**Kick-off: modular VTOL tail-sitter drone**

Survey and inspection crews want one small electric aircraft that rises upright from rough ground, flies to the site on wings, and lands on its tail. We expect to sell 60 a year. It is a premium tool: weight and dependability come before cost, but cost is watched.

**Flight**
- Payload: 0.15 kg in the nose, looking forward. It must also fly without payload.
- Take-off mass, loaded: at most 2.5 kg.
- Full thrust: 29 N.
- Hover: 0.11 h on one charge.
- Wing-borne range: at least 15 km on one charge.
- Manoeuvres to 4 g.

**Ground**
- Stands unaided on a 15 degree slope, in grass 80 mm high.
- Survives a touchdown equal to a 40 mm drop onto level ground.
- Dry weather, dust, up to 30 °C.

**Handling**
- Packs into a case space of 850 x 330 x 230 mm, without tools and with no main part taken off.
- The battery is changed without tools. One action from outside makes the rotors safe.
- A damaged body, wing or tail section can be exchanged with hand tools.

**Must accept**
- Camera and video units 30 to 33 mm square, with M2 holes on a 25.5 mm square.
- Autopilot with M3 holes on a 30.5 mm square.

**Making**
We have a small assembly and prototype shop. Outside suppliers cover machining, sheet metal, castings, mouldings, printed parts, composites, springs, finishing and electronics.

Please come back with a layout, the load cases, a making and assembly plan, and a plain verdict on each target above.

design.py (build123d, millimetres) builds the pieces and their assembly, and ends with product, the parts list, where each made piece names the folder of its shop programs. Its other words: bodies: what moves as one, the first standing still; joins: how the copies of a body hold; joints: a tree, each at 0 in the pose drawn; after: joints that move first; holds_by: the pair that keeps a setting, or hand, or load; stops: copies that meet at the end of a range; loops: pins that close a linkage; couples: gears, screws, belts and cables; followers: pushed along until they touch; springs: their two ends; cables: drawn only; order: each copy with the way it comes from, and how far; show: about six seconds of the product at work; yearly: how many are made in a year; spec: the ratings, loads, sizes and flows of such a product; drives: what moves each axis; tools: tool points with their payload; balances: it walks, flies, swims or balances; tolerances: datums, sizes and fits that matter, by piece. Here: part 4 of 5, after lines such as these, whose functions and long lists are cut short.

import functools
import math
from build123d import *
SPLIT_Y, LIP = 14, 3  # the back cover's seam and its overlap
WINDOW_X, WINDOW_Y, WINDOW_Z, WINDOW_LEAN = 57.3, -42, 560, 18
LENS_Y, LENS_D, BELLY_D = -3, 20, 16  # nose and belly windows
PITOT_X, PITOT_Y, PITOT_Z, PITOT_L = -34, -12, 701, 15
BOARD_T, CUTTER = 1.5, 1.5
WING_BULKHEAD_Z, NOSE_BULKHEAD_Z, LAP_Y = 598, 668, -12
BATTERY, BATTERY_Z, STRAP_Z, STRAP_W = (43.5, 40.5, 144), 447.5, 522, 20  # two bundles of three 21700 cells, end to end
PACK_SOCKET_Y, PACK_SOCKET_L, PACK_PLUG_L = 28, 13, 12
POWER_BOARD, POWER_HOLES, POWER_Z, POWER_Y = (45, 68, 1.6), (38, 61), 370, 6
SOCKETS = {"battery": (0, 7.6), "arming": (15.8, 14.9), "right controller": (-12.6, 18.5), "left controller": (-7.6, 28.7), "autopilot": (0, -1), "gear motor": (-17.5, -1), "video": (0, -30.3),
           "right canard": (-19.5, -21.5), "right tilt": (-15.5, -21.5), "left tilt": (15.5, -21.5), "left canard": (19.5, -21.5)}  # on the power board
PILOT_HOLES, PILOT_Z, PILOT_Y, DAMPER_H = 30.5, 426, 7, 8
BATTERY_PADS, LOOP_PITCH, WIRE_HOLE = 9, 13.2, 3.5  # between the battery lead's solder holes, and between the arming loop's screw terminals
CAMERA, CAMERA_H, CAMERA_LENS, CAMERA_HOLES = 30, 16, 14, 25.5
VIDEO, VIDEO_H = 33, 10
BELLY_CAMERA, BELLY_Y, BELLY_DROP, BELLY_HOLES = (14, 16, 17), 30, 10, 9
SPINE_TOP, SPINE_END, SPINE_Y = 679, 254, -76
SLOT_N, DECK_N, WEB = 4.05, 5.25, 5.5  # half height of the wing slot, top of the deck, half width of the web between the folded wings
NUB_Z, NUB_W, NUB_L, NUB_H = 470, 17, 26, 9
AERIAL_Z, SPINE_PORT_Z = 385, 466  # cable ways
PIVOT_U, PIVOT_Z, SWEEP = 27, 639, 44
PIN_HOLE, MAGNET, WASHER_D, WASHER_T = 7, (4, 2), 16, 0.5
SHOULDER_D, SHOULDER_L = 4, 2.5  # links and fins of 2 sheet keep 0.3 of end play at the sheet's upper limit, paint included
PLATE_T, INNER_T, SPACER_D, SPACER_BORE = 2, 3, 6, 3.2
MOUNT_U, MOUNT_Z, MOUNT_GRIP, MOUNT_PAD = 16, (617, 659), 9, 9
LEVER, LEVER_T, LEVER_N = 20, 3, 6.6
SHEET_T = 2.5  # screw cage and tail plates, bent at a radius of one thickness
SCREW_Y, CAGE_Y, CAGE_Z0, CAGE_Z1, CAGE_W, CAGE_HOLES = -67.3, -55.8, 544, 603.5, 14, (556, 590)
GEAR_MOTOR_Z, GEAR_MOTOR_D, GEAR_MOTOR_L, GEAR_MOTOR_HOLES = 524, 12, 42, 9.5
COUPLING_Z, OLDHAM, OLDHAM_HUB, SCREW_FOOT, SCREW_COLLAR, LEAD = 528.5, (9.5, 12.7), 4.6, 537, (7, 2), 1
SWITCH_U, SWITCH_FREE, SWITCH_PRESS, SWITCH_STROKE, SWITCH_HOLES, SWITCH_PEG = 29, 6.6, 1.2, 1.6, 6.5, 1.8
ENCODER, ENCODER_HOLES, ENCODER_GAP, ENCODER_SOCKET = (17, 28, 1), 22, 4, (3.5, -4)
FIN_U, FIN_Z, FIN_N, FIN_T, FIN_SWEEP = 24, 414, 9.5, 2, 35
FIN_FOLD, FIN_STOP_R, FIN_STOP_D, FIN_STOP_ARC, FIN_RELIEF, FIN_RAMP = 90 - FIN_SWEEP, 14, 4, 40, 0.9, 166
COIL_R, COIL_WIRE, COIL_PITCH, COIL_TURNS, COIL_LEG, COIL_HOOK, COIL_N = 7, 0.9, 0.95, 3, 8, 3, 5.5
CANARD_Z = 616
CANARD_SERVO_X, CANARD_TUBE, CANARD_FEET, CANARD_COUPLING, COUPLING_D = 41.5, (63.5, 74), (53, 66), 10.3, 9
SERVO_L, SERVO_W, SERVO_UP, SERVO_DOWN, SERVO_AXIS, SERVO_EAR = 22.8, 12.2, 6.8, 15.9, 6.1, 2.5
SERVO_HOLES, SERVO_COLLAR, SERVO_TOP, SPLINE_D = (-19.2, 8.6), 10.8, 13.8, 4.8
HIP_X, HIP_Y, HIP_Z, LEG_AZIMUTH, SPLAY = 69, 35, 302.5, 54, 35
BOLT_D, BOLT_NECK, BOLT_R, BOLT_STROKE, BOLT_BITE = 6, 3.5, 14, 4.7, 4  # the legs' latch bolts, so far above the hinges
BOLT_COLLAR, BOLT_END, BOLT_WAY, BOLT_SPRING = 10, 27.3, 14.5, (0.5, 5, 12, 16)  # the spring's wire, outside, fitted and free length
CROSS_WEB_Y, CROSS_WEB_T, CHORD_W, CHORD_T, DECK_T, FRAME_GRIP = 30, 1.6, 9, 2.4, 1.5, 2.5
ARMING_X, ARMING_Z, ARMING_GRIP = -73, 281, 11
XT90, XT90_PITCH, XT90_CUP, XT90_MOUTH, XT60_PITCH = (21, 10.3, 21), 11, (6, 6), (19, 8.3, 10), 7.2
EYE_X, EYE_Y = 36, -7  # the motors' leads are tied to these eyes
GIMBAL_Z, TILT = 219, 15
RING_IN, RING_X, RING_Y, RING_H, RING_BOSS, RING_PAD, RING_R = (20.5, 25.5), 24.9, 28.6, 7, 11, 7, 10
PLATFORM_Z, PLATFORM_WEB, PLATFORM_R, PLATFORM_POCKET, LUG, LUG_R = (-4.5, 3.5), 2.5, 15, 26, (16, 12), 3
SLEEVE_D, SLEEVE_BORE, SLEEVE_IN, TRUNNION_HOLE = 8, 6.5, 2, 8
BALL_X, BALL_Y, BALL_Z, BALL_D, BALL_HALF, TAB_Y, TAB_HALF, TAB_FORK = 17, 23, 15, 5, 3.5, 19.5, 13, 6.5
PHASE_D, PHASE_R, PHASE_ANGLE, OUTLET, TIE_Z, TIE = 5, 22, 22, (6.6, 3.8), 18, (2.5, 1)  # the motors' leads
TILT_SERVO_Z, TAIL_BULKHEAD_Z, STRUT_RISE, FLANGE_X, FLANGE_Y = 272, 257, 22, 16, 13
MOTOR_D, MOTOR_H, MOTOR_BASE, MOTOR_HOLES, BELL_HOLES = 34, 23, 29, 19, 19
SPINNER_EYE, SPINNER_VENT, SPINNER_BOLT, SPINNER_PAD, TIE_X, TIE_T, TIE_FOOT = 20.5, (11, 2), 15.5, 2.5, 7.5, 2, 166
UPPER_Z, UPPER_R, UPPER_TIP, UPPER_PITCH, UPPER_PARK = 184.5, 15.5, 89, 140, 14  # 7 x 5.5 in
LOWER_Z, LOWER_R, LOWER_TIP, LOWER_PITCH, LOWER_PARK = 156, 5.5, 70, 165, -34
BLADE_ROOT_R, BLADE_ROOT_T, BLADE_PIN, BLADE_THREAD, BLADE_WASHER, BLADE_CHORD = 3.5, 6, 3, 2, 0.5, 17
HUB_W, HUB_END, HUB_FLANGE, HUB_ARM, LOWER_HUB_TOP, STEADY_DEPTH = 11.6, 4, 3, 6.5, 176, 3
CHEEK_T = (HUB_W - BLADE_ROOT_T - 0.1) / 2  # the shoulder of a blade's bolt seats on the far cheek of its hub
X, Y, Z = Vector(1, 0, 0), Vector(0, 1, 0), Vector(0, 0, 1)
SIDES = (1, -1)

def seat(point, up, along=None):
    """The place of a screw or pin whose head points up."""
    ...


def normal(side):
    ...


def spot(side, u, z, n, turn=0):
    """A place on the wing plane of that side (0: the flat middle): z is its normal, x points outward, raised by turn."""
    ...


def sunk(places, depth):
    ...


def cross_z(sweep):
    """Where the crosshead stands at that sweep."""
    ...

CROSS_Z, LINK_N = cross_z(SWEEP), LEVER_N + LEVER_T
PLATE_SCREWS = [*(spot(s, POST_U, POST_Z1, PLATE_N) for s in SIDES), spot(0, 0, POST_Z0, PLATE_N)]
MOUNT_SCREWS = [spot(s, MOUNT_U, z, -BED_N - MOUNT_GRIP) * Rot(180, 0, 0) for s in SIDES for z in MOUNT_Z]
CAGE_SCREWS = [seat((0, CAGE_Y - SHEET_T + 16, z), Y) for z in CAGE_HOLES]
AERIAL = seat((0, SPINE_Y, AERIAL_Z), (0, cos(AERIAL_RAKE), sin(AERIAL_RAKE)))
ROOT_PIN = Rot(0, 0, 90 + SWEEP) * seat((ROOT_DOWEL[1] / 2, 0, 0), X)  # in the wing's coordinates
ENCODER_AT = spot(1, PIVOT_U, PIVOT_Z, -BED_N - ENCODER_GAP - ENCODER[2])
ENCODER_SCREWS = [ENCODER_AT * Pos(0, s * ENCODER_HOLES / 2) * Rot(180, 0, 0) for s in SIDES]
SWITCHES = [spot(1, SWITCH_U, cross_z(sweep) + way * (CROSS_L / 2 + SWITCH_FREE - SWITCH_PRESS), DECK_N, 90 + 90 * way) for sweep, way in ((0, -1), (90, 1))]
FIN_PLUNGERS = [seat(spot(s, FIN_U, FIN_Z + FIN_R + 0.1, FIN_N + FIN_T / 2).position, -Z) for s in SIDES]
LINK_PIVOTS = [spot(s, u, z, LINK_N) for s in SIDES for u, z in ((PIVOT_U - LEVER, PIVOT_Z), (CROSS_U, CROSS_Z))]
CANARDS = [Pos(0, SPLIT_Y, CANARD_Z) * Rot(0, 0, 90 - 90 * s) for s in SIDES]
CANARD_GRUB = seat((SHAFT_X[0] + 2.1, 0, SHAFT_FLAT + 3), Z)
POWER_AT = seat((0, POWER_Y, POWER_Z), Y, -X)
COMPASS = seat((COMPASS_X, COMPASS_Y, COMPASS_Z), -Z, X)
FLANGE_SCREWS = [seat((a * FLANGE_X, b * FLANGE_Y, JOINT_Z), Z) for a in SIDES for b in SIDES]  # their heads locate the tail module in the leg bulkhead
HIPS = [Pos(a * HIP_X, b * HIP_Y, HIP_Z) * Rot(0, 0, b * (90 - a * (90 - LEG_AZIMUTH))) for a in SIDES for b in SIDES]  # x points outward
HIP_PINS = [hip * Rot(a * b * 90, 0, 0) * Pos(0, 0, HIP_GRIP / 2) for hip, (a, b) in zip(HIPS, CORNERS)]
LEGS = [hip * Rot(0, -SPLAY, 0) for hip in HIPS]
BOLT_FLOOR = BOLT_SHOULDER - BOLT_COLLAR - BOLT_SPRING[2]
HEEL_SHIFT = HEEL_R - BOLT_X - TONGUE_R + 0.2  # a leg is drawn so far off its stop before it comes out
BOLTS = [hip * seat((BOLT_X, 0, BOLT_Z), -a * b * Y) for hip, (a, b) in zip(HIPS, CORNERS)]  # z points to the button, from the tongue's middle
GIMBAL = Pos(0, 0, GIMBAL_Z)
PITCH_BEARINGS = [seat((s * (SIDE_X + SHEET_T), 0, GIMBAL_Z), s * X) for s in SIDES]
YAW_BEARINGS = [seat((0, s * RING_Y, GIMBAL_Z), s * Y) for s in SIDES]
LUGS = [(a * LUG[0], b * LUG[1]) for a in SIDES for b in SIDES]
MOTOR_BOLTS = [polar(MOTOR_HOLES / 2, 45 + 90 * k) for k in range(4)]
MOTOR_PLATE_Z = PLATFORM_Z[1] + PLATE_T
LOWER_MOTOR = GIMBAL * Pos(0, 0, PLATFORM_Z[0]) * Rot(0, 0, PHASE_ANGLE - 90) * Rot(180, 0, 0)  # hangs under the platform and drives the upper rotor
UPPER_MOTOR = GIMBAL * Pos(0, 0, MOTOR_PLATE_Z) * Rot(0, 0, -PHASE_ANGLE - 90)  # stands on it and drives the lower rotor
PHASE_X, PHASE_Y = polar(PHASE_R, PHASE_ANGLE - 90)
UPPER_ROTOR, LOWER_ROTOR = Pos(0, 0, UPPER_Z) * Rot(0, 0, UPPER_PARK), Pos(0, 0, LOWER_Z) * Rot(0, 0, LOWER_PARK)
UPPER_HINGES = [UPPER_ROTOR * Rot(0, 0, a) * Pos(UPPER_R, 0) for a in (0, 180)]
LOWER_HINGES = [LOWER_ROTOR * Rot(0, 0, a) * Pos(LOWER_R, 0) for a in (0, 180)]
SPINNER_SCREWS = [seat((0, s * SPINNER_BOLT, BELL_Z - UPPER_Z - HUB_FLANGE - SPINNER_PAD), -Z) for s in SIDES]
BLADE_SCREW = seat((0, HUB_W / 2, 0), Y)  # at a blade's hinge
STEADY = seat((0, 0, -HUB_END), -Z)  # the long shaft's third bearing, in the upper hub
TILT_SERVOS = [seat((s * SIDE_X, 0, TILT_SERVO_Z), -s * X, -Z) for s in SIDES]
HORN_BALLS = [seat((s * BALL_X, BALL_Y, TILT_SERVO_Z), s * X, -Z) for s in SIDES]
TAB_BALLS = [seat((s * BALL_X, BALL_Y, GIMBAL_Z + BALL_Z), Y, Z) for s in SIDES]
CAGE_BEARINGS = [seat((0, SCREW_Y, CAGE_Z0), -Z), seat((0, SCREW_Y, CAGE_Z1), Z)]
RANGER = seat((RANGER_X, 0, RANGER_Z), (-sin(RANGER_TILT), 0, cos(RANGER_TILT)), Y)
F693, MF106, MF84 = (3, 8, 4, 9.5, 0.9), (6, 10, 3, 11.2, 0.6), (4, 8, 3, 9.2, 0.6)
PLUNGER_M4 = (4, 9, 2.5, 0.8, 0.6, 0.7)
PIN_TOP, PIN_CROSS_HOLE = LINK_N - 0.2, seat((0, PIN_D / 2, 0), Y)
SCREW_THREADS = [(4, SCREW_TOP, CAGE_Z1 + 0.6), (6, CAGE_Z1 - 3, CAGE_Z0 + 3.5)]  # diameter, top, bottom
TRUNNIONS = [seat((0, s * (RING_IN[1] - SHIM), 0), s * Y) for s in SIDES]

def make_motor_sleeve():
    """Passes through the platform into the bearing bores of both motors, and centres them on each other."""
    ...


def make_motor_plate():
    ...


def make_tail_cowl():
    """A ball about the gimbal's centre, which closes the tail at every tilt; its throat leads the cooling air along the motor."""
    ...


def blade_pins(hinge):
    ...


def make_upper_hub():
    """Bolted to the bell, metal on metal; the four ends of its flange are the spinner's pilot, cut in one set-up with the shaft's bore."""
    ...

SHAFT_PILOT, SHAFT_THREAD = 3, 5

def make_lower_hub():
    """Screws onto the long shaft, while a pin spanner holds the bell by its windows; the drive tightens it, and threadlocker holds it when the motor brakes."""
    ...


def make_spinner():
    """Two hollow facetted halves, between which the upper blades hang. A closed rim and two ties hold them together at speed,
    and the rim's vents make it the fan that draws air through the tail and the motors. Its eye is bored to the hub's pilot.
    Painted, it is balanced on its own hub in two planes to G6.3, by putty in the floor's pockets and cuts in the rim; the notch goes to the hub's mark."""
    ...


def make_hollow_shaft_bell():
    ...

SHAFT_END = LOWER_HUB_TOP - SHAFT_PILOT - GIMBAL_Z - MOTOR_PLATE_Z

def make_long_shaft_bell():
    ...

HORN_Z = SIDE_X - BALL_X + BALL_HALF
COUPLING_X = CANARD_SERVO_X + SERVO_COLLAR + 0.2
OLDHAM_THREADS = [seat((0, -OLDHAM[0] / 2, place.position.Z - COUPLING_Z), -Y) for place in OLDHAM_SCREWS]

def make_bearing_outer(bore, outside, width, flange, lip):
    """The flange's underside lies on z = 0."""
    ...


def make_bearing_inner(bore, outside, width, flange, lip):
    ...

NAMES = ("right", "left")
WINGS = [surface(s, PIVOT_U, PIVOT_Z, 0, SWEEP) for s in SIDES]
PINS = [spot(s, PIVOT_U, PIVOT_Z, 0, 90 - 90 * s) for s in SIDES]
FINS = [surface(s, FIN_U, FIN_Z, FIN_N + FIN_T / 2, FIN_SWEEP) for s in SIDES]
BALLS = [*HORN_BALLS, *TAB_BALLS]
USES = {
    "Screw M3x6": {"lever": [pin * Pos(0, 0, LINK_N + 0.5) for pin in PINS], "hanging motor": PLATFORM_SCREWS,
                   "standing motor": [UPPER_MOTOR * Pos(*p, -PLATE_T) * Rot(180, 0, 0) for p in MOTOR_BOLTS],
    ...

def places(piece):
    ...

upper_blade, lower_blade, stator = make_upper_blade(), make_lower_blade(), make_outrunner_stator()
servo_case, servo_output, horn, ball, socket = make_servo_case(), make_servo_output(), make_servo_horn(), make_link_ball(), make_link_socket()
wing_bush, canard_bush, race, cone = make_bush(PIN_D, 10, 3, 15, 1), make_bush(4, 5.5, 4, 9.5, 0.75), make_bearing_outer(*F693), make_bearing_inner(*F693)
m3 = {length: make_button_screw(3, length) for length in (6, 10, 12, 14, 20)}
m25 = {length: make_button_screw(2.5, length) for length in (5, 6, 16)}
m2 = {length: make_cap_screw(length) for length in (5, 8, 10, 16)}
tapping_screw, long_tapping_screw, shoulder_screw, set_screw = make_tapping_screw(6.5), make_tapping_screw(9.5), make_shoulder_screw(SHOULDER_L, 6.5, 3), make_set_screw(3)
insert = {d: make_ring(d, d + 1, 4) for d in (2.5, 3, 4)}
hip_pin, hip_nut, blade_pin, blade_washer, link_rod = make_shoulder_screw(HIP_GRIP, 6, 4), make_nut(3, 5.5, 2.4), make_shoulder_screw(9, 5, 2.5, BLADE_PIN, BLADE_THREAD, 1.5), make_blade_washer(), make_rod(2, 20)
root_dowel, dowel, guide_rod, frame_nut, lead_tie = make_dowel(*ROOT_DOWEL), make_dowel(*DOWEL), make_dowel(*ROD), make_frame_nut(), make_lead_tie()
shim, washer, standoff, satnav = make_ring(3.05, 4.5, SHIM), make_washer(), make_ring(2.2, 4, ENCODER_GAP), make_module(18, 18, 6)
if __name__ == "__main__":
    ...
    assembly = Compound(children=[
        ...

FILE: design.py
        GIMBAL * make_motor_plate(),  # Motor plate-1
        GIMBAL * Pos(0, 0, MOTOR_PLATE_Z + SLEEVE_IN) * make_motor_sleeve(),  # Motor sleeve-1
        *[GIMBAL * Pos(s * PHASE_X, PHASE_Y, TIE_Z) * lead_tie for s in SIDES],  # Lead tie
        GIMBAL * make_tail_cowl(),  # Tail cowl-1
        *[place * race for place in (*PITCH_BEARINGS, *YAW_BEARINGS)],  # Gimbal bearing outer
        *[place * cone for place in (*PITCH_BEARINGS, *YAW_BEARINGS)],  # Gimbal bearing inner
        *[place * shim for place in sunk((*PITCH_BEARINGS, *YAW_BEARINGS), F693[2] - F693[4])],  # Gimbal shim
        *[place * servo_case for place in TILT_SERVOS],  # Tilt servo
        *[place * servo_output for place in TILT_SERVOS],  # Tilt servo output
        *[place * Rot(0, 0, 90 + 90 * s) * horn for place, s in zip(TILT_SERVOS, SIDES)],  # Servo horn
        *[place * ball for place in BALLS],  # Link ball
        *[place * socket for place in BALLS],  # Link socket
        *[Pos(s * BALL_X, BALL_Y, (TILT_SERVO_Z + GIMBAL_Z + BALL_Z) / 2 + 10) * link_rod for s in SIDES],  # Link rod
        LOWER_MOTOR * stator,  # Hollow motor stator-1
        LOWER_MOTOR * Rot(0, 0, PHASE_ANGLE - 90 - UPPER_PARK) * make_hollow_shaft_bell(),  # Hollow motor bell-1
        UPPER_MOTOR * stator,  # Long motor stator-1
        UPPER_MOTOR * make_long_shaft_bell(),  # Long motor bell-1
        UPPER_ROTOR * make_upper_hub(),  # Upper hub-1
        UPPER_ROTOR * STEADY * make_bearing_outer(*MF84),  # Steady bearing outer-1
        UPPER_ROTOR * STEADY * make_bearing_inner(*MF84),  # Steady bearing inner-1
        UPPER_ROTOR * make_spinner(),  # Spinner-1
        LOWER_ROTOR * make_lower_hub(),  # Lower hub-1
        *[place * upper_blade for place in UPPER_HINGES],  # Upper blade
        *[place * lower_blade for place in LOWER_HINGES],  # Lower blade
        *[place * BLADE_SCREW * Pos(0, 0, CHEEK_T - HUB_W) * blade_pin for place in (*UPPER_HINGES, *LOWER_HINGES)],  # Blade pin
        *[place * seat((0, BLADE_ROOT_T / 2, 0), Y) * blade_washer for place in UPPER_HINGES],  # Blade washer
        *[place * m3[6] for place in places("Screw M3x6")],  # Screw M3x6
        *[place * m3[10] for place in places("Screw M3x10")],  # Screw M3x10
        *[place * m3[12] for place in places("Screw M3x12")],  # Screw M3x12
        *[place * m3[14] for place in places("Screw M3x14")],  # Screw M3x14
        *[place * m3[20] for place in places("Screw M3x20")],  # Screw M3x20
        *[place * m25[5] for place in places("Screw M2.5x5")],  # Screw M2.5x5
        *[place * m25[6] for place in places("Screw M2.5x6")],  # Screw M2.5x6
        *[place * m25[16] for place in places("Screw M2.5x16")],  # Screw M2.5x16
        *[place * m2[5] for place in places("Screw M2x5")],  # Screw M2x5

        *[place * m2[8] for place in places("Screw M2x8")],  # Screw M2x8
        *[place * m2[10] for place in places("Screw M2x10")],  # Screw M2x10
        *[place * m2[16] for place in places("Screw M2x16")],  # Screw M2x16
        *[place * tapping_screw for place in places("Tapping screw")],  # Tapping screw
        *[place * long_tapping_screw for place in places("Long tapping screw")],  # Long tapping screw
        *[place * shoulder_screw for place in places("Shoulder screw")],  # Shoulder screw
        *[place * set_screw for place in places("Set screw")],  # Set screw
        *[place * insert[2.5] for place in places("Insert M2.5")],  # Insert M2.5
        *[place * insert[3] for place in places("Insert M3")],  # Insert M3
        *[place * insert[4] for place in places("Insert M4")],  # Insert M4
    ])


# ---------------------------------------------------------------- the product

TAN, DARK, BLACK = "#c9a07c paint", "#3a2e2c paint", "#241e1d plastic"
LAMINATE, AL5052, AL6061, AL7075, STAINLESS = "phenolic laminate", "aluminium 5052-H32", "aluminium 6061-T6", "aluminium 7075-T6", "stainless steel 303"
SHIM_STEEL = "stainless steel 304"
PITCHES = {2: 0.4, 2.5: 0.45, 3: 0.5, 4: 0.7, 5: 0.8, 6: 1}
LEG_NAMES = ("right back leg", "right front leg", "left back leg", "left front leg")


def xyz(vector):
    return [round(v, 4) for v in vector]


def up(place):
    return place.z_axis.direction


def thread(place, d, length, male=False, skip=0):
    """A thread that runs down from a place."""
    return {"male": male, "d": d, "pitch": PITCHES[d], "from": xyz((place * Pos(0, 0, -skip)).position), "to": xyz((place * Pos(0, 0, -skip - length)).position)}


def made(name, material, finish, threads=(), **more):
    return {name: {"folder": name.lower().replace(" ", "_"), "material": material, "finish": finish, **({"threads": list(threads)} if threads else {}), **more}}


def bought(name, what, material, finish, grams, threads=(), **more):
    return {name: {"bought": what, "material": material, "finish": finish, "grams": grams, **({"threads": list(threads)} if threads else {}), **more}}


def unit(what, *parts):
    """The fixed and the moving part of a bought unit: (name, material, finish, grams, threads)."""
    return {key: value for name, *rest in parts for key, value in bought(name, what, *rest).items()}


def n(piece, *numbers):
    return [f"{piece}-{k}" for k in numbers]


def nth(k, *pieces):
    return [f"{piece}-{k}" for piece in pieces]


def used(piece, *uses):
    """The copies of a fastener that serve these uses."""
    return [f"{piece}-{k + 1}" for k, use in enumerate(use for use, group in USES[piece].items() for _ in group) if use in uses]


def put(copies, way=None, travel=30, **more):
    return {"put": [copies] if isinstance(copies, str) else copies, **({"from": xyz(way), "travel": travel} if way is not None else {}), **more}


def each(piece, seats, travel=20, first=1):
    """One step for each copy, from above its place."""
    return [put(f"{piece}-{k + first}", up(place), travel) for k, place in enumerate(seats)]


def fasten(piece, use, travel=24):
    """One step for all fasteners of a use that come from the same way."""
    ways = {}
    for name, place in zip(used(piece, use), USES[piece][use]):
        ways.setdefault(tuple(xyz(up(place))), []).append(name)
    return [put(names, way, travel) for way, names in ways.items()]


def group(name, way, travel, *steps, **more):
    """Built aside, then put in as one."""
    return [{"group": name, "steps": list(steps)}, put("@" + name, way, travel, **more)]


def hinge(name, on, moves, place, axis, span=None, **more):
    return {"name": name, "type": "hinge", "on": on, "moves": moves, "at": xyz(place.position), "axis": xyz(axis), **({"range": list(span)} if span else {}), **more}


def slide(name, place, axis, span):
    return {"name": name, "type": "slide", "on": "frame", "moves": name, "at": xyz(place.position), "axis": xyz(axis), "range": [round(v, 2) for v in span]}


def wing_steps(k, side):
    out = WINGS[k - 1].x_axis.direction
    return [*group(f"{side} wing", out, 90, put(f"Wing root-{k}"), put(f"Wing spar-{k}", out, 70), put(f"{side.title()} wing cuff-1", out, 480), put(f"{side.title()} wing panel-1", out, 400),
                   put(f"Thrust washer-{2 * k - 1}", -up(PINS[k - 1]), 5), put(f"Thrust washer-{2 * k}", up(PINS[k - 1]), 5)),
            put(f"Wing pin-{k}", up(PINS[k - 1]), 25), put(f"Root dowel-{k}", up(WINGS[k - 1] * ROOT_PIN), 50)]


def canard_steps(k, side):
    out = CANARDS[k - 1].x_axis.direction
    return [*group(f"{side} canard drive", Y, 60, put(f"Canard mount-{k}"), put(f"Canard bush-{2 * k - 1}", -out, 5), put(f"Canard bush-{2 * k}", out, 10),
                   *group(f"{side} canard servo", -out, 40, put(nth(k, "Canard servo", "Canard servo output")), put(f"Canard coupling-{k}", out, 10), *fasten("Screw M2x5", f"{side} canard")),
                   *fasten("Long tapping screw", f"{side} servo"), put(f"Canard shaft-{k}", out, 50), *fasten("Set screw", f"{side} canard", 8)),
            *fasten("Tapping screw", f"{side} mount"), put(f"Canard-{k}", out, 30)]


def leg_steps(k):
    down, inward, button = -up(LEGS[k - 1]), -LEGS[k - 1].x_axis.direction, up(BOLTS[k - 1])
    return [put(f"Hip nut-{k}", -Z, 25), *group(LEG_NAMES[k - 1], None, 0, put(f"Leg plug-{k}"), put(f"Leg tube-{k}", down, 30), put(f"Foot-{k}", down, 20), path=[xyz(inward * HEEL_SHIFT + down * 6), xyz(down * 50)]),
            put(f"Hip pin-{k}", up(HIP_PINS[k - 1]), 35), put(f"Latch spring-{k}", button, 50), put(f"Latch bolt-{k}", button, 40), *fasten("Screw M3x6", f"keeper {k}")]


def tail_plate_steps(k, side, out):
    return [*group(f"{side} tail plate", out, 40, put(f"Tail plate-{k}"), put(nth(k, "Gimbal bearing outer", "Gimbal bearing inner"), out, 10),
                   put(nth(k, "Tilt servo", "Tilt servo output"), -out, 30), *fasten("Screw M2x5", f"{side} servo"), put(f"Servo horn-{k}", -out, 8), *fasten("Screw M2x5", f"{side} horn"))]


def link_steps(k, side):
    return group(f"{side} tilt link", Y, 30, put(f"Link rod-{k}"), put(nth(k, "Link socket", "Link ball"), Z, 10), put(nth(k + 2, "Link socket", "Link ball"), -Z, 10))


def blade_steps(piece, hinges, first, *more):
    return [step for k, place in enumerate(hinges) for step in (put(f"{piece}-{k + 1}", -Z, 15), *(put(copy, place.x_axis.direction, 10) for copy in nth(k + 1, *more)),
                                                                 put(f"Blade pin-{first + k}", place.y_axis.direction, 15))]


def lead(d, colour, *way, cores=1):
    """A cable on arcs through points: (x, y, z) on the frame, or (body, x, y, z)."""
    points = [Vector(*p[-3:]) for p in way]
    chords = [q - p for p, q in zip(points, points[1:])]
    heads = [(a / a.dot(a) + b / b.dot(b)).normalized() for a, b in zip(chords, chords[1:])]
    first, last = (chord * (2 * head.dot(chord) / chord.dot(chord)) - head for head, chord in ((heads[0], chords[0]), (heads[-1], chords[-1])))
    return {"d": d, "cores": cores, "finish": colour + " rubber", "through": [[p[0] if len(p) == 4 else "frame", xyz(point), xyz(head)] for p, point, head in zip(way, points, (first, *heads, last))]}


def pair(d, colour, *way):
    """Two wires side by side: out, and back in black."""
    across, wires = X, ([], [])
    for _, point, head in lead(d, colour, *way)["through"]:
        across = (across - Vector(head) * across.dot(Vector(head))).normalized()
        for wire, s in zip(wires, SIDES):
            wire.append(tuple(Vector(point) + across * (0.55 * s * d)))
    return [lead(d, shade, *wire) for wire, shade in zip(wires, (colour, "black"))]


def socket_at(name, height=0, aside=0, along=0):
    return tuple((POWER_AT * Pos(SOCKETS[name][0] + aside, SOCKETS[name][1] + along, POWER_BOARD[2] + height)).position)


def from_xt60(name, pole):
    """Up through one pole of a mated XT60."""
    return [socket_at(name, height, pole * XT60_PITCH / 2) for height in (0, 11, 22)]


def to_pilot(side, z):
    """Over the keel plate's edge into a side socket of the autopilot."""
    return (side * 29, 26, z + 1), (side * 19, 27, z), (side * 15.5, PILOT_Y + DAMPER_H + 5.8, z)


def through_port(x, z):
    return (x, -57, SPINE_PORT_Z + z), (x, -44, SPINE_PORT_Z + z)


CANARD_SERVO_NAME, TILT_SERVO_NAME = "micro servo 23 x 12, metal gears, 6 V, 0.22 N m, 0.09 s", "digital micro servo 23 x 12, coreless, steel gears, 6 V, 0.55 N m, 0.08 s"
MOTOR_THREADS = [thread(seat((*p, 0), -Z), 3, 4.5) for p in MOTOR_BOLTS]
CUP_X, CUP_Y, CUP_Z = ARMING_X + XT90[2] + XT90_CUP[1] / 2, XT90_PITCH / 2, ARMING_Z + XT90_CUP[0] / 2
VIDEO_Z = NOSE_BULKHEAD_Z - VIDEO_H
SPLINE_THREAD = [thread(Pos(0, 0, SERVO_TOP), 2, 5)]
UNLOCKED = {f"{leg} lock": BOLT_STROKE for leg in LEG_NAMES}
LEGS_FOLDED = {**UNLOCKED, **dict.fromkeys(LEG_NAMES, SPLAY)}
BLADES_OUT = {rotor: {f"{rotor} blade {k}": 90 for k in (1, 2)} for rotor in ("upper", "lower")}

product = {
    "name": "Modular VTOL tail-sitter drone",
    "yearly": 60,
    "balances": True,
    "pieces": {
        **made("Front shell", "PA12", TAN), **made("Back cover", "PA12", TAN), **made("Battery hatch", "PA12", TAN), **made("Right tail shell", "PA12", TAN), **made("Left tail shell", "PA12", TAN),
        **made("Window bezel", "PA12", BLACK), **made("Window pane", "acrylic", "#8f8783 plastic"), **made("Nose window", "acrylic", "clear"), **made("Belly window", "acrylic", "clear"),
        **made("Keel plate", LAMINATE, BLACK), **made("Leg bulkhead", LAMINATE, BLACK), **made("Wing bulkhead", LAMINATE, BLACK), **made("Nose bulkhead", LAMINATE, BLACK),
        **made("Equipment tray", "PA12", "grey plastic"), **made("Power board", "FR4", "FR4"), **made("Encoder board", "FR4", "FR4"),
        **made("Spine base", "PA12", BLACK), **made("Spine cover", "PA12", TAN),
        **made("Aerial nub", "PA12", "#141212 paint"), **made("Dorsal fin", "PA12", DARK),
        **made("Wing root", AL7075, "black anodised"), **made("Right wing cuff", "PA12", DARK), **made("Left wing cuff", "PA12", DARK),
        **made("Right wing panel", "PA12", DARK), **made("Left wing panel", "PA12", DARK),
        **made("Wing pin", STAINLESS, "stainless steel", [thread(Pos(0, 0, PIN_TOP), 3, PIN_HOLE - 1.5)]), **made("Thrust washer", SHIM_STEEL, "stainless steel"),
        **made("Inner pivot plate", AL5052, "aluminium", [*(thread(p, 3, INNER_T, skip=PLATE_T + 2 * SLOT_N) for p in PLATE_SCREWS), *(thread(p, 3, INNER_T, skip=MOUNT_GRIP) for p in MOUNT_SCREWS),
                                                          *(thread(p, 2, INNER_T, skip=ENCODER[2] + ENCODER_GAP) for p in ENCODER_SCREWS)]),
        **made("Outer pivot plate", AL5052, "aluminium"), **made("Plate spacer", AL6061, "aluminium"), **made("Pivot web", AL6061, "aluminium"),
        **made("Sweep lever", AL7075, "aluminium", [thread(Pos(LEVER, 0, LEVER_T), 3, LEVER_T)]), **made("Sweep link", AL7075, "aluminium"), **made("Crosshead", "PA12", "grey plastic"),
        **made("Screw cage", AL5052, "aluminium", [thread(p, 2.5, SHEET_T, skip=16 - SHEET_T) for p in CAGE_SCREWS]),
        **made("Lead screw", STAINLESS, "stainless steel", [thread(Pos(0, 0, top), d, top - bottom, True) for d, top, bottom in SCREW_THREADS]),
        **made("Fin", LAMINATE, DARK), **made("Right fin spring", "spring steel", "steel", flexible=True), **made("Left fin spring", "spring steel", "steel", flexible=True),
        **made("Canard", "PA12", DARK), **made("Canard shaft", AL7075, "black anodised"), **made("Canard mount", "PA12", "grey plastic"),
        **made("Leg frame", "PA12", BLACK), **made("Leg plug", AL6061, "black anodised"), **made("Latch bolt", AL7075, "black anodised"), **made("Latch spring", "stainless steel 304", "stainless steel"),
        **made("Tail plate", AL5052, "aluminium", [*(thread(p, 2.5, SHEET_T, skip=DECK_T) for p in FLANGE_SCREWS[:2]), *(thread(TILT_SERVOS[0] * Pos(x, 0), 2, SHEET_T) for x in SERVO_HOLES)]),
        **made("Tail bulkhead", "PA12", "grey plastic"),
        **made("Gimbal ring", AL6061, "red anodised", [thread(seat((s * RING_X, 0, 0), s * X), 3, RING_X - RING_IN[0]) for s in SIDES]),
        **made("Motor platform", AL6061, "red anodised", [*(thread(p, 3, TRUNNION_HOLE - 2) for p in TRUNNIONS), *(thread(Pos(*p, PLATFORM_Z[1]), 2.5, PLATFORM_Z[1] - PLATFORM_Z[0]) for p in LUGS)]),
        **made("Motor plate", AL5052, "aluminium", [thread(seat((s * BALL_X, TAB_Y, BALL_Z), Y), 2, PLATE_T) for s in SIDES]),
        **made("Motor sleeve", AL6061, "aluminium"), **made("Tail cowl", "PA12", BLACK), **made("Spinner", "PA12", DARK),
        **made("Upper hub", AL7075, "black anodised", [*(thread(p, 2.5, HUB_FLANGE, skip=SPINNER_PAD) for p in SPINNER_SCREWS), *(thread(p, BLADE_THREAD, CHEEK_T, skip=HUB_W - CHEEK_T) for p in blade_pins(UPPER_R))]),
        **made("Lower hub", AL7075, "black anodised", [thread(Pos(0, 0, LOWER_HUB_TOP - LOWER_Z), 3, SHAFT_THREAD + 0.75, skip=SHAFT_PILOT),
                                                       *(thread(p, BLADE_THREAD, CHEEK_T, skip=HUB_W - CHEEK_T) for p in blade_pins(LOWER_R))]),
        **bought("Wing spar", "pultruded carbon strip 10 x 4 x 400", "carbon fibre", BLACK, 24.4),
        **bought("Leg tube", "roll-wrapped carbon tube 17 x 16 x 330", "carbon fibre", BLACK, 13.2),
        **bought("Foot", "rubber end plug for 17 tube", "rubber", "black rubber", 2.9),
        **bought("Upper blade", "folding propeller blade 7 x 5.5, anticlockwise, root 6, pin 3, 24000 rpm", "PA6, carbon-filled", BLACK, 1.9),
        **bought("Lower blade", "folding propeller blade 5.5 x 6.5, clockwise, root 6, pin 3, 30000 rpm", "PA6, carbon-filled", BLACK, 1.7),
        **unit("brushless outrunner motor 2808 with cooling fan, 1300 KV, 60 milliohm, hollow shaft 6, 22.2 V 700 W", ("Hollow motor stator", "steel", "copper", 35, MOTOR_THREADS),
               ("Hollow motor bell", "aluminium", "black anodised", 22, [thread(Pos(0, s * BELL_HOLES / 2, MOTOR_H), 2.5, 3.5) for s in SIDES])),
        **unit("brushless outrunner motor 2808 with cooling fan, 1500 KV, 48 milliohm, rear shaft 4, 22.2 V 700 W", ("Long motor stator", "steel", "copper", 35, MOTOR_THREADS),
               ("Long motor bell", "aluminium", "black anodised", 27, [thread(Pos(0, 0, SHAFT_END), 3, SHAFT_THREAD, True)])),
        **unit(CANARD_SERVO_NAME, ("Canard servo", "pa6, glass-filled", "black plastic", 12.7), ("Canard servo output", "brass", "brass", 0.7, SPLINE_THREAD)),
        **unit(TILT_SERVO_NAME, ("Tilt servo", "aluminium", "blue anodised", 18), ("Tilt servo output", "steel", "steel", 1, SPLINE_THREAD)),
        **bought("Servo horn", "aluminium servo arm 23, 21-tooth spline", "aluminium", "red anodised", 1, [thread(Pos(0, BALL_Y, HORN_Z + 2), 2, 2)]),
        **bought("Canard coupling", "servo shaft coupler, 21-tooth spline to bore 4", "aluminium", "aluminium", 1.4, [thread(seat((-COUPLING_D / 2, 0, CANARD_GRUB.position.X - COUPLING_X), -X), 3, 2.5)]),
        **bought("Screw coupling", "Oldham coupling 9.5 x 12.7, bores 3 and 4, 0.2 N m, takes 1 of offset", "aluminium", "aluminium", 2, [thread(p, 3, (OLDHAM[0] - bore) / 2) for p, bore in zip(OLDHAM_THREADS, (3, 4))]),
        **unit("swivel ball link M2, ball 5", ("Link socket", "PA6", "black plastic", 0.2, [thread(seat((15, 0, 0), X), 2, 8)]), ("Link ball", "brass", "brass", 0.5)),
        **unit("planetary gear motor 12 mm, coreless, 28:1, 24 V, 430 rpm, 0.09 N m", ("Gear motor", "steel", "steel", 26, [thread(Pos(s * GEAR_MOTOR_HOLES / 2, 0), 2, 4) for s in SIDES]), ("Gear motor shaft", "steel", "steel", 1)),
        **unit("subminiature long-stroke microswitch 12.8 x 6.5 x 5.8, trips at 0.6 of 1.6, 0.1 A 30 V", ("Limit switch", "pbt", "black plastic", 0.5), ("Limit switch plunger", "pbt", "red plastic", 0.01)),
        **unit("ball plunger M4 x 9, slot, steel, heavy spring 12 to 22 N, with locking patch", ("Fin plunger", "mild steel", "blackened steel", 0.67, [thread(Location(), 4, 9, True)]), ("Fin plunger ball", "hardened steel", "hardened steel", 0.06)),
        **unit("flanged ball bearing F693ZZ 3 x 8 x 4", ("Gimbal bearing outer", "bearing steel", "steel", 0.7), ("Gimbal bearing inner", "bearing steel", "steel", 0.25)),
        **unit("flanged ball bearing MF106ZZ 6 x 10 x 3", ("Lower screw bearing outer", "bearing steel", "steel", 0.55), ("Lower screw bearing inner", "bearing steel", "steel", 0.25)),
        **unit("flanged ball bearing MF84ZZ 4 x 8 x 3", ("Upper screw bearing outer", "bearing steel", "steel", 0.45), ("Upper screw bearing inner", "bearing steel", "steel", 0.2)),
        **unit("flanged ball bearing MF84ZZ 4 x 8 x 3", ("Steady bearing outer", "bearing steel", "steel", 0.45), ("Steady bearing inner", "bearing steel", "steel", 0.2)),
        **bought("Wing bush", "flanged plain bush 8 x 10 x 3, flange 15, steel lined with bronze and PTFE", "steel", "steel", 1.4),
        **bought("Canard bush", "flanged plain bush 4 x 5.5 x 4, flange 9.5, plastic", "filled pa6 with solid lubricant", "dark grey plastic", 0.12),
        **bought("Battery", "lithium-ion pack 6S1P of tabless 21700 cells, 21.6 V 5 Ah, 70 A, XT90 socket, with protection, 70 A fuse and thermistor", "lithium-ion", "blue plastic", 435),
        **bought("Battery plug", "XT90-S anti-spark plug, 45 A, 90 A peak", "PA6", "yellow plastic", 8),
        **bought("Battery strap", "hook-and-loop strap 20 x 200", "fabric", "red plastic", 3),
        **bought("Autopilot", "flight controller 37 x 37, holes 30.5, gyros and barometer, 5 V 1.5 W", "FR4", "dark blue plastic", 9),
        **bought("Damper", "rubber damper M3, 7 x 8, male and female", "rubber", "black rubber", 1, [thread(Location(), 3, 4, True), thread(Pos(0, 0, DAMPER_H), 3, 5)]),
        **bought("Speed controller", "brushless speed controller 45 A, 6S, with heat sink, brake and rpm telemetry, XT60 lead and MR60 socket", "aluminium", "aluminium", 14),
        **bought("Camera", "4K camera module 30 x 30 with M12 lens, holes 25.5, MIPI, 5 V 1 W", "aluminium", "black plastic", 20, [thread(seat((a * CAMERA_HOLES / 2, b * CAMERA_HOLES / 2, 0), -Z), 2, 5) for a in SIDES for b in SIDES]),
        **bought("Belly camera", "HD camera module 14 x 16, 150 degree lens, MIPI, 5 V 0.5 W", "plastic", "black plastic", 4.5, [thread(Pos(s * BELLY_HOLES / 2, 0), 2, 4.5) for s in SIDES]),
        **bought("Video transmitter", "digital HD video transmitter 5.8 GHz with recorder, two camera inputs and heat sink, 33 x 33, holes 25.5, 7 to 26 V 6 W", "aluminium", "black anodised", 16),
        **bought("Video aerial", "ceramic patch aerial 5.8 GHz, 7.6 x 11, on coaxial lead", "ceramic", "white plastic", 0.8),
        **bought("Satellite receiver", "GNSS receiver with patch aerial 18 x 18, 5 V 0.1 W", "ceramic", "grey plastic", 5),
        **bought("Radio", "telemetry and control radio 868 MHz, 5 V 0.5 W", "FR4", "steel", 3),
        **bought("Aerial", "quarter-wave whip aerial 868 MHz, 1.6 x 82, on coaxial lead", "copper", "black plastic", 1),
        **bought("Airspeed sensor", "differential pressure sensor module, 5 V 0.02 W", "FR4", "white plastic", 2.5),
        **bought("Pitot tube", "brass tube 2 x 1.5 x 15", "brass", "brass", 0.2),
        **bought("Compass", "magnetometer module, 5 V 0.01 W", "FR4", "blue plastic", 0.5),
        **bought("Rangefinder", "laser time-of-flight distance sensor module, beam 4 degrees, 5 V 0.1 W", "FR4", "black plastic", 1),
        **bought("Arming socket", "XT90 socket, 45 A, 90 A peak", "PA6", "yellow plastic", 7),
        **bought("Arming plug", "XT90-S anti-spark arming plug with bridged pins, 45 A, 90 A peak", "PA6", "#4a3a32 plastic", 10),
        **bought("Encoder magnet", "diametric magnet 4 x 2", "neodymium", "nickel", 0.2),
        **bought("Encoder spacer", "spacer 2.2 x 4 x 4", "aluminium", "aluminium", 0.1),
        **bought("Gimbal shim", "shim ring 3 x 4.5 x 1", "stainless steel", "stainless steel", 0.07),
        **bought("Screw shim", "shim ring 4 x 5.5 x 0.5", "stainless steel", "stainless steel", 0.04),
        **bought("Shoulder screw", f"shoulder screw {SHOULDER_D} x {SHOULDER_L}, M3 x 3, low head", "stainless steel", "stainless steel", 0.9, [thread(Location(), 3, 3, True)]),
        **bought("Hip pin", "shoulder screw 4 x 12, M3 x 4, low head", "stainless steel", "stainless steel", 1.8, [thread(Location(), 3, 4, True)]),
        **bought("Blade pin", "shoulder screw 3 x 9, M2 x 2.5, low head, 12.9", "alloy steel", "blackened steel", 0.75, [thread(Location(), BLADE_THREAD, 2.5, True)]),
        **bought("Blade washer", "wave spring washer 6 x 3.2 x 0.1, free height 0.9, 10 N", "spring steel", "steel", 0.02, flexible=True),
        **bought("Frame nut", "knurled broaching nut M3 for laminate, hole 4.2", "stainless steel", "stainless steel", 0.3, [thread(Pos(0, 0, 1.5), 3, 2.9)]),
        **bought("Guide rod", "ground shaft 3 h6 x 60", "hardened steel", "hardened steel", 3.3),
        **bought("Lead tie", "cable tie 2.5, heat-stabilised", "PA6", "black plastic", 0.1),
        "Lead nut": {"bought": "ISO4032 M6", "material": "brass", "finish": "brass"}, "Locknut": {"bought": "ISO10511 M4"}, "Lever washer": {"bought": "ISO7089 M3"}, "Link rod": {"bought": "ROD M2x20"},
        "Hip nut": {"bought": "ISO4032 M3"}, "Frame washer": {"bought": "ISO7089 M3"},
        "Plate dowel": {"bought": "ISO2338 3x12"}, "Root dowel": {"bought": "ISO2338 3x20"},
        # every screw in a metal thread is set with threadlocker
        **{name: {"bought": ("ISO4762 " if "M2x" in name else "ISO7380 ") + name.split()[1], "finish": "stainless steel"} for name in USES if name.startswith("Screw")},
        "Tapping screw": {"bought": "TAPPING 2.2x6.5"}, "Long tapping screw": {"bought": "TAPPING 2.2x9.5"}, "Set screw": {"bought": "ISO4026 M3x3"}, "Insert M3": {"bought": "INSERT M3x4"}, "Insert M2.5": {"bought": "INSERT M2.5x4"},
        "Insert M4": {"bought": "INSERT M4x4"},
    },
    "bodies": {
        "frame": ["Front shell-1"],
        **{f"{side} wing": [*nth(k, "Wing root", "Wing spar", "Wing pin", "Root dowel", "Sweep lever", "Lever washer"), *nth(1, f"{side.title()} wing cuff", f"{side.title()} wing panel"),
                            *n("Thrust washer", 2 * k - 1, 2 * k), used("Screw M3x6", "lever")[k - 1],
                            *used("Shoulder screw", f"{side} lever"), *["Encoder magnet-1"] * (k == 1)] for k, side in enumerate(NAMES, 1)},
        **{f"{side} link": n("Sweep link", k) for k, side in enumerate(NAMES, 1)},
        "crosshead": ["Crosshead-1", "Lead nut-1", *used("Insert M3", "Crosshead-1"), *used("Shoulder screw", "crosshead")],
        "lead screw": [*nth(1, "Lead screw", "Lower screw bearing inner", "Upper screw bearing inner", "Screw shim", "Locknut", "Screw coupling", "Gear motor shaft"), *used("Set screw", "motor shaft", "lead screw")],
        "spread switch": ["Limit switch plunger-1"], "fold switch": ["Limit switch plunger-2"],
        **{f"{side} fin": n("Fin", k) for k, side in enumerate(NAMES, 1)},
        **{f"{side} fin detent": n("Fin plunger ball", k) for k, side in enumerate(NAMES, 1)},
        **{f"{side} canard": [*nth(k, "Canard", "Canard shaft", "Canard coupling", "Canard servo output"), *used("Screw M2x5", f"{side} canard"), *used("Set screw", f"{side} canard")] for k, side in enumerate(NAMES, 1)},
        **{leg: nth(k, "Leg plug", "Leg tube", "Foot") for k, leg in enumerate(LEG_NAMES, 1)},
        **{f"{leg} lock": n("Latch bolt", k) for k, leg in enumerate(LEG_NAMES, 1)},
        "gimbal ring": ["Gimbal ring-1", *n("Gimbal bearing inner", 1, 2), *n("Gimbal shim", 1, 2), *n("Gimbal bearing outer", 3, 4), *used("Screw M3x10", "pitch")],
        "platform": [*nth(1, "Motor platform", "Motor plate", "Motor sleeve", "Tail cowl", "Hollow motor stator", "Long motor stator"), *n("Lead tie", 1, 2), *n("Gimbal bearing inner", 3, 4), *n("Gimbal shim", 3, 4), *n("Link ball", 3, 4),
                     *used("Screw M3x10", "yaw"), *used("Screw M3x6", "hanging motor", "standing motor"), *used("Screw M2.5x5", "motor plate", "cowl"), *used("Screw M2x10", "tab")],
        **{f"{side} horn": [*nth(k, "Tilt servo output", "Servo horn", "Link ball"), *used("Screw M2x5", f"{side} horn"), *used("Screw M2x10", f"{side} horn")] for k, side in enumerate(NAMES, 1)},
        **{f"{side} tilt link": [f"Link rod-{k}", *n("Link socket", k, k + 2)] for k, side in enumerate(NAMES, 1)},
        "upper rotor": [*nth(1, "Hollow motor bell", "Upper hub", "Spinner", "Steady bearing outer"), *n("Blade pin", 1, 2), *n("Blade washer", 1, 2), *used("Screw M2.5x6", "hub"), *used("Screw M2.5x5", "spinner")],
        "lower rotor": [*nth(1, "Long motor bell", "Lower hub", "Steady bearing inner"), *n("Blade pin", 3, 4)],
        **{f"{rotor.lower()} blade {k}": [f"{rotor} blade-{k}"] for rotor in ("Upper", "Lower") for k in (1, 2)},
    },
    "joins": [
        *[[copy, host, "press"] for piece in USES if piece.startswith("Insert") for host in USES[piece] for copy in used(piece, host)],  # knurled, and set with heat
        *[[f"Keel plate-{k}", other, "glue"] for k in (1, 2) for other in nth(1, "Leg bulkhead", "Wing bulkhead", "Front shell")],
        *[[copy, "Front shell-1", "glue"] for copy in (*n("Window bezel", 1, 2), *nth(1, "Nose window", "Pitot tube", "Leg bulkhead", "Wing bulkhead"))],
        *[[*nth(k, a, b), how] for k in (1, 2) for a, b, how in (
            ("Window pane", "Window bezel", "glue"), ("Satellite receiver", "Window bezel", "glue"), ("Wing spar", "Wing root", "glue"), ("Root dowel", "Wing root", "press"),
            ("Canard", "Canard shaft", "glue"), ("Gimbal bearing outer", "Tail plate", "press"))],
        *[[f"{side.title()} wing {skin}-1", f"{host}-{k}", "glue"] for k, side in enumerate(NAMES, 1) for skin, host in (("cuff", "Wing root"), ("panel", "Wing spar"))],
        *[[*nth(k, a, b), "glue"] for k in range(1, 5) for a, b in (("Leg tube", "Leg plug"), ("Foot", "Leg tube"))],
        *[[f"Thrust washer-{k}", f"Wing root-{(k + 1) // 2}", "glue"] for k in range(1, 5)],
        *[[f"Frame nut-{k}", "Leg bulkhead-1", "press"] for k in range(1, 5)],
        *[[f"{piece}-{k}", host, how] for k in (1, 2) for piece, host, how in (("Plate dowel", "Pivot web-1", "press"), ("Guide rod", "Screw cage-1", "press"), ("Lead tie", "Motor plate-1", "tie"))],
        *[[f"Canard bush-{k}", f"Canard mount-{(k + 1) // 2}", "glue"] for k in range(1, 5)],
        *[[f"Wing bush-{k}", "Inner pivot plate-1" if k < 3 else "Outer pivot plate-1", "press"] for k in range(1, 5)],
        *[[copy, "Gimbal ring-1", "press"] for copy in n("Gimbal bearing outer", 3, 4)],
        *[[copy, "Screw cage-1", "press"] for copy in nth(1, "Lower screw bearing outer", "Upper screw bearing outer")],
        ["Steady bearing outer-1", "Upper hub-1", "press"], ["Steady bearing inner-1", "Long motor bell-1", "glue"],  # a retaining compound that a puller parts
        *[[copy, "Spine base-1", "glue"] for copy in n("Limit switch", 1, 2)],
        *[[*nth(1, a, b), "glue"] for a, b in (("Right tail shell", "Left tail shell"), ("Aerial nub", "Spine cover"), ("Video aerial", "Aerial nub"), ("Compass", "Front shell"), ("Belly window", "Back cover"),
                                              ("Encoder magnet", "Wing pin"), ("Radio", "Keel plate"),
                                              ("Airspeed sensor", "Wing bulkhead"), ("Rangefinder", "Leg frame"), ("Arming socket", "Leg frame"), ("Aerial", "Dorsal fin"))],
        ["Battery hatch-1", "Back cover-1", "snap"],
        # the plugs are held by their sprung pins, and the strap by hook and loop
        ["Arming plug-1", "Arming socket-1", "press"], ["Battery plug-1", "Battery-1", "press"], ["Battery strap-1", "Battery-1", "tie"], ["Battery strap-1", "Equipment tray-1", "tie"],
    ],
    "joints": [
        # In flight the sweep trims the aircraft, at 40 to 50 degrees. With the arming plug in, the autopilot ends it at 60, since at 77 the wings meet the spread legs.
        # The fold is a command of its own, taken only with the plug out; if the legs are still spread, the current limit stops the wings against them with 3 N.
        *[joint for k, (side, s) in enumerate(zip(NAMES, SIDES)) for joint in (
            hinge(f"{side} wing sweep", "frame", f"{side} wing", PINS[k], -s * normal(s), (-SWEEP, 90 - SWEEP), after=LEGS_FOLDED),
            hinge(f"{side} link", f"{side} wing", f"{side} link", LINK_PIVOTS[2 * k], normal(s)),
            hinge(f"{side} canard", "frame", f"{side} canard", CANARDS[k] * Pos(CANARD_TUBE[1], 0), X, (-20, 20)),
            hinge(f"{side} fin", "frame", f"{side} fin", FINS[k], -s * normal(s), (0, FIN_FOLD), after=LEGS_FOLDED, holds_by=[f"Fin plunger ball-{k + 1}", f"Fin-{k + 1}"]),
            slide(f"{side} fin detent", FIN_PLUNGERS[k], Z, (0, PLUNGER_M4[3])),
            hinge(f"{side} horn", "frame", f"{side} horn", TILT_SERVOS[k] * Pos(0, 0, SERVO_TOP), X),
            {"name": f"{side} tilt link", "type": "ball", "on": f"{side} horn", "moves": f"{side} tilt link", "at": xyz(HORN_BALLS[k].position), "axis": [0, 0, 1]})],
        slide("crosshead", Pos(0, SCREW_Y, CROSS_Z), Z, (cross_z(0) - CROSS_Z, cross_z(90) - CROSS_Z)),
        hinge("lead screw", "frame", "lead screw", CAGE_BEARINGS[0], Z),
        *[slide(name, place * Pos(0, SWITCH_FREE, 2.9), -place.y_axis.direction, (0, SWITCH_STROKE)) for name, place in zip(("spread switch", "fold switch"), SWITCHES)],
        *[joint for k, leg in enumerate(LEG_NAMES) for joint in (
            hinge(leg, "frame", leg, HIPS[k], HIPS[k].y_axis.direction, (0, SPLAY), lifted=True, after={f"{leg} lock": BOLT_STROKE}, holds_by=nth(k + 1, "Latch bolt", "Leg plug")),
            slide(f"{leg} lock", BOLTS[k], -up(BOLTS[k]), (0, BOLT_STROKE)))],
        hinge("thrust pitch", "frame", "gimbal ring", GIMBAL, X, (-TILT, TILT)),
        hinge("thrust yaw", "gimbal ring", "platform", GIMBAL, Y, (-TILT, TILT)),
        hinge("upper rotor", "platform", "upper rotor", LOWER_MOTOR * Pos(0, 0, 10), Z),
        hinge("lower rotor", "platform", "lower rotor", UPPER_MOTOR * Pos(0, 0, 10), -Z),
        # Wave washers keep the upper blades spread when their rotor slows or fails, so that they can't drop into the lower rotor; they are folded by hand.
        *[hinge(f"{rotor} blade {k}", f"{rotor} rotor", f"{rotor} blade {k}", place, -place.y_axis.direction, (0, 90),
                **({"holds_by": "load", "after": BLADES_OUT["upper"]} if rotor == "lower" else {"holds_by": nth(k, "Blade washer", "Upper blade")}))
          for rotor, hinges in (("upper", UPPER_HINGES), ("lower", LOWER_HINGES)) for k, place in enumerate(hinges, 1)],
    ],
    "loops": [
        *[{"between": [f"{side} link", "crosshead"], "at": xyz(LINK_PIVOTS[2 * k + 1].position), "axis": xyz(normal(s))} for k, (side, s) in enumerate(zip(NAMES, SIDES))],
        *[{"between": [f"{side} tilt link", "platform"], "type": "ball", "at": xyz(TAB_BALLS[k].position), "axis": [0, 1, 0]} for k, side in enumerate(NAMES)],
    ],
    "couples": [{"follows": "lead screw", "drive": "crosshead", "ratio": -360 / LEAD, "between": ["Lead screw-1", "Lead nut-1"]}],

    "followers": [
        *[{"joint": name, "between": [f"Limit switch plunger-{k}", "Crosshead-1"], "toward": -1} for k, name in enumerate(("spread switch", "fold switch"), 1)],
        *[{"joint": f"{side} fin detent", "between": nth(k, "Fin plunger ball", "Fin"), "toward": -1} for k, side in enumerate(NAMES, 1)],
    ],
    "stops": [
        *[{"joint": "right wing sweep", "at": at, "between": ["Crosshead-1", "Spine base-1"]} for at in (-SWEEP, 90 - SWEEP)],
        *[{"joint": leg, "at": at, "between": [f"Leg plug-{k}", "Leg frame-1"]} for k, leg in enumerate(LEG_NAMES, 1) for at in (0, SPLAY)],
        *[{"joint": f"{leg} lock", "at": at, "between": [f"Latch bolt-{k}", *used("Screw M3x6", f"keeper {k}")]} for k, leg in enumerate(LEG_NAMES, 1) for at in (0, BOLT_STROKE)],
        *[{"joint": f"{side} fin", "at": at, "between": [f"Fin-{k}", "Spine base-1"]} for k, side in enumerate(NAMES, 1) for at in (0, FIN_FOLD)],
    ],
    "springs": [{"copy": f"Latch spring-{k}", "from": ["frame", xyz((bolt * Pos(0, 0, BOLT_FLOOR)).position)], "to": [f"{leg} lock", xyz((bolt * Pos(0, 0, BOLT_FLOOR + BOLT_SPRING[2])).position)]}
                for k, (leg, bolt) in enumerate(zip(LEG_NAMES, BOLTS), 1)] +
               [{"copy": f"{side.title()} fin spring-1", "from": ["frame", xyz(spot(s, FIN_U + COIL_R, FIN_Z + COIL_LEG, COIL_N + COIL_WIRE / 2).position)],
                 "to": [f"{side} fin", xyz(spot(s, FIN_U + COIL_R, FIN_Z - COIL_LEG - 1, COIL_N + COIL_WIRE / 2 + COIL_TURNS * COIL_PITCH + COIL_HOOK).position)]} for side, s in zip(NAMES, SIDES)],
    "drives": [
        # 0.09 N m on the M6 x 1 screw gives 140 N at the crosshead, and 2 N m on the two levers together at either end of the stroke.
        # The one drive moves both wings, and its brake is the self-locking screw
        {"joint": "right wing sweep", "by": ["Gear motor-1", "Gear motor shaft-1"], "rated": 1.1, "peak": 2, "speed": 20, "brake": True},
        *[{"joint": f"{side} canard", "by": nth(k, "Canard servo", "Canard servo output"), "rated": 0.07, "peak": 0.22, "speed": 600} for k, side in enumerate(NAMES, 1)],
        # both servos work both axes, 23 on 23 in pitch and 23 on 17 in yaw; each is listed with one
        {"joint": "thrust pitch", "by": nth(1, "Tilt servo", "Tilt servo output"), "rated": 0.36, "peak": 1.1, "speed": 500, "with": "thrust yaw"},
        {"joint": "thrust yaw", "by": nth(2, "Tilt servo", "Tilt servo output"), "rated": 0.27, "peak": 0.8, "speed": 500, "with": "thrust pitch"},
        # Hover, 20.6 N with the payload: 0.17 N m each at 16,400 and 20,400 rpm, 770 W. Full thrust, 29 N: 0.24 N m each at 19,300 and 24,200 rpm.
        # Cruise at 44 degrees of sweep: the cambered wings alone carry the weight from 37 m/s, with canards and fins from 30. At 36 m/s the drag of 10 N takes
        # 0.12 N m each at 17,700 and 19,800 rpm, 580 W; at 44 m/s, 14.4 N take 0.18 N m each at 21,400 and 23,800 rpm, 1,000 W.
        # The rotors are interlocked by the controllers' rpm telemetry: the lower one is held braked until the upper passes 3,000 rpm, and is braked first.
        {"joint": "upper rotor", "by": nth(1, "Hollow motor stator", "Hollow motor bell"), "rated": 0.18, "peak": 0.24, "speed": 21500 * 6},
        {"joint": "lower rotor", "by": nth(1, "Long motor stator", "Long motor bell"), "rated": 0.18, "peak": 0.24, "speed": 27600 * 6},
    ],
    # Both dowels carry the wings' shear, so neither stands in a slot: the web is clamped between its two plates in the jig, and the three are drilled and reamed through as a numbered set.
    "tolerances": {"together": [[plate, "Pivot web"] for plate in ("Inner pivot plate", "Outer pivot plate")]},
    "tools": [{"on": "Camera-1", "at": [0, LENS_Y, NOSE_BULKHEAD_Z + CAMERA_H], "payload_kg": 0.15}],
    # Rails. 21.6 V, 38 A in hover, 68 A peak: battery with its 70 A fuse, XT90, 4 mm2 to the power board, screw terminals and 4 mm2 to the XT90 arming plug, shunts,
    # an XT60 (30 A, 60 A peak; it carries 21 and 37) and 2.5 mm2 to each 45 A speed controller, and three phases of 1.5 mm2 to each motor.
    # 21.6 V, fused at 1 A, ahead of the arming plug: the video transmitter, which feeds, records and sends both cameras, and which the autopilot sets over a serial lead.
    # 21.6 V, limited to 0.36 A, ahead of the arming plug: the board's H-bridge, to the gear motor. 6 V, 4 A, behind the plug: the board's converter, to the four servos.
    # 5 V, 1.5 A: the second converter, ahead of the arming plug, to the autopilot, which feeds and reads encoder, limit switches, compass, satellite receivers,
    # radio, airspeed sensor, rangefinder and the arming plug's state, and sends pulses to servos, H-bridge and speed controllers.
    # Stop: pulling the arming plug cuts rotors and servos, and the wings are folded with it out; the pack's plug under the hatch cuts everything.
    # In flight the radio's kill switch brakes the lower rotor and lets the upper one coast.
    # Cooling: in hover the motors lose 110 W. Their fans and the spinner's vents draw about 4 l/s in at the back cover, past the video transmitter and the controllers, and through both motors.
    "cables": [
        *[lead(4.2, colour, socket_at("battery", 0, -s * BATTERY_PADS / 2), (s * 4.5, 24, 379), (s * 4.5, 38, 393), (s * 5, 33, 410), (s * CUP_Y, PACK_SOCKET_Y, BATTERY_Z - PACK_SOCKET_L - PACK_PLUG_L))
          for s, colour in ((-1, "red"), (1, "black"))],
        lead(4.2, "red", socket_at("arming", 7, 0, -LOOP_PITCH / 2), (-21, 29, 376), (-37, 33, 367), (-48, 22, 352), (-50, 8, 331), (CUP_X, CUP_Y, 308), (CUP_X, CUP_Y, CUP_Z)),
        lead(4.2, "red", socket_at("arming", 7, 0, LOOP_PITCH / 2), (-22, 30, 389), (-41, 34, 379), (-54, 19, 359), (-54, -1, 333), (CUP_X - 0.3, -CUP_Y, 308), (CUP_X, -CUP_Y, CUP_Z)),
        lead(3.4, "red", *from_xt60("right controller", 1), (15, 38, 391), (30, 36, 395), (38, 21, 402), (35, 7, 400), (30, 4.5, 387)),
        lead(3.4, "black", *from_xt60("right controller", -1), (22, 35, 395), (34, 29, 405), (39, 14, 412), (36, -2, 405), (30, -8, 387)),
        lead(3.4, "red", *from_xt60("left controller", 1), (-7, 38, 402), (-24, 33, 402), (-35, 20, 404), (-35, 8, 400), (-30, 4.5, 387)),
        lead(3.4, "black", *from_xt60("left controller", -1), (0, 40, 405), (-19, 36, 409), (-34, 20, 412), (-35, -1, 406), (-30, -8, 387)),
        # the motors' phases rise from their outlets to the ties on the motor plate, and hang in a bow from there to the eyes
        *[lead(PHASE_D, "black", (s * 31, -7, 353), (s * 35, -7, 336), (s * EYE_X, EYE_Y, 320), (s * 37, -11, 302), (s * 38, -23, 286), (s * 28, -30, 269),
               *[("platform", s * PHASE_X, PHASE_Y, GIMBAL_Z + z) for z in (TIE_Z + 3, TIE_Z - 3, outlet)], cores=3) for s, outlet in zip(SIDES, (PLATFORM_Z[0], MOTOR_PLATE_Z + OUTLET[1]))],
        *[cable for side, s in zip(NAMES, SIDES) for cable in (
            lead(1.2, "white", (s * 30, 7, 378), (s * 39, 14, 388), (s * 39, 22, 410), *to_pilot(s, 419), cores=3),
            lead(1.2, "orange", (s * 39, 0, TILT_SERVO_Z + SERVO_L - SERVO_AXIS), (s * 38, 3, 305), (s * 37, 7, 323), (s * 31, 22, 337), (s * 21, 27, 343), (s * 16, 23, 347), socket_at(f"{side} tilt", 8.5), cores=3),
            lead(1.2, "orange", (s * 31, SPLIT_Y, CANARD_Z + SERVO_L - SERVO_AXIS), (s * 32, 10, 639), (s * 34, 2, 636), (s * 36, -2, 620), (s * 38, -1, WING_BULKHEAD_Z), (s * 44, 8, 500), (s * 46, 6, 400),
                 (s * 36, 14, 360), (s * 29, 24, 350), (s * 22, 23, 348.5), socket_at(f"{side} canard", 8.5), cores=3),
            lead(1.5, "grey", (s * 55.4, -36.3, WINDOW_Z), (s * 53, -29, 559), (s * 49, -20, 542), (s * 42, 2, 462), (s * 36, 17, 435), *to_pilot(s, 429), cores=4))],
        lead(1.5, "grey", socket_at("autopilot", 4.3), (3, 21, 368), (14, 32, 378), (13, 33, 400), (8, 28, 410), (7, PILOT_Y + DAMPER_H + 5.8, PILOT_Z - 15.5), cores=13),
        *pair(1, "red", (0, SCREW_Y, GEAR_MOTOR_Z - GEAR_MOTOR_L), (0, -66, 472), *through_port(0, -1.8), (3, -34, 461), (14, -22, 454), (25, -15, 447), (38, -2, 425), (40, 20, 383), (30, 27, 371), (20, 21, 369), socket_at("gear motor", 4.3)),
        *pair(0.7, "yellow", (28.2, -63.3, SWITCHES[0].position.Z - 5), (26, -63.5, 528), (14, -63, 495), (6, -63, 473), *through_port(2, 0), (7, -34, 465), (25, -23, 456), (35, -4, 440), (34, 16, 427), *to_pilot(1, 424)),
        *pair(0.7, "yellow", (28.2, -63.3, SWITCHES[1].position.Z + 5), (28, -66, 613), (27.7, -70.5, 613), (27.5, -72.5, 608), (27.5, -71, 595), (27, -69, 540), (13, -66, 498), (4.5, -64.5, 476), *through_port(0.5, 2), (6, -30, 468), (25, -18, 460),
             (34, -2, 443), (33, 16, 429), *to_pilot(1, 426.5)),
        lead(1.2, "black", (0, SPINE_Y - 2, NUB_Z + 2), (-1.5, -68, 468.5), *through_port(-2, 0.6), (-4, -32, 476), (-8, -24, 540), (-8, -24, WING_BULKHEAD_Z), (-10, -14, 640), (-10, -10, VIDEO_Z), cores=2),
        lead(1.2, "grey", tuple((COMPASS * Pos(0, 0, 3)).position), (-57, -25, 650), (-58, -20, WING_BULKHEAD_Z), (-52, -8, 500), (-41, 9, 436), *to_pilot(-1, 422), cores=4),
        lead(1.5, "black", (0, LENS_Y - CAMERA / 2, NOSE_BULKHEAD_Z + 8), (0, -23, NOSE_BULKHEAD_Z + 5), (0, -23.5, NOSE_BULKHEAD_Z - 1), (0, LENS_Y - VIDEO / 2, NOSE_BULKHEAD_Z - 5), cores=20),
        lead(1.5, "black", (0, BELLY_Y - 4, NOSE_BULKHEAD_Z - BELLY_CAMERA[2]), (2, 18, 645), (6, 10, 650), (6, 8, VIDEO_Z), cores=20),
        *pair(1, "red", socket_at("video", 4.3), (6, 22, 337), (24, 28, 333), (44, 20, 350), (50, 10, 400), (48, 2, 500), (30, -16, 545), (14, -22, 565), (8, -22, WING_BULKHEAD_Z), (9, -12, 640), (10, -8, VIDEO_Z)),
        lead(1.2, "black", tuple((AERIAL * Pos(0, 0, -2)).position), tuple((AERIAL * Pos(0, 0, 3)).position), (0, -60, AERIAL_Z + 1), (0, -44, AERIAL_Z), (3, -33, 397), (16, -28, 428), (27, -27, 450), (28, -27, 464), cores=2),
        lead(1.2, "grey", (28, -11, 473), (34, -5, 472), (36, 8, 456), (33, 20, 440), *to_pilot(1, 435.5), cores=4),
        lead(1.2, "grey", tuple((ENCODER_AT * Pos(*ENCODER_SOCKET, -4.3)).position), (34, -32, 631), (38, -26, 614), (38, -24, WING_BULKHEAD_Z), (40, -12, 520), (39, 5, 459), (35, 19, 437), *to_pilot(1, 432.5), cores=4),
        lead(1.2, "grey", (-2, LENS_Y, VIDEO_Z), (-2, -5, 638), (-3, -20, WING_BULKHEAD_Z), (-14, -21, 560), (-25, -19, 540), (-37, -4, 490), (-36, 15, 445), *to_pilot(-1, 434), cores=3),
        lead(1.2, "grey", (-49, -32.5, 603), (-48.5, -27, 602), (-47.5, -23, 593), (-47, -6, 500), (-40, 12, 436), *to_pilot(-1, 425.5), cores=4),
        lead(1.2, "grey", tuple((RANGER * Pos(0, 0, 4)).position), (59, -1, 310), (57, -1, 328), (54, 16, 385), (43, 26, 417), *to_pilot(1, 421.5), cores=4),
        lead(3, "white", (PITOT_X, PITOT_Y, PITOT_Z - PITOT_L), (-36, -14, 667), (-45, -31, 632), (-49, -37.5, WING_BULKHEAD_Z + BOARD_T + 7)),  # the pitot's hose
    ],
    "order": [
        # forebody: all that is bonded comes first, and all that is screwed can come out again
        put("Leg bulkhead-1"), put(n("Frame nut", 1, 2, 3, 4), Z, 10), put(n("Keel plate", 1, 2), Z, 10), put("Wing bulkhead-1", -Y, 80), put("Radio-1", X, 10), put("Airspeed sensor-1", Z, 10),
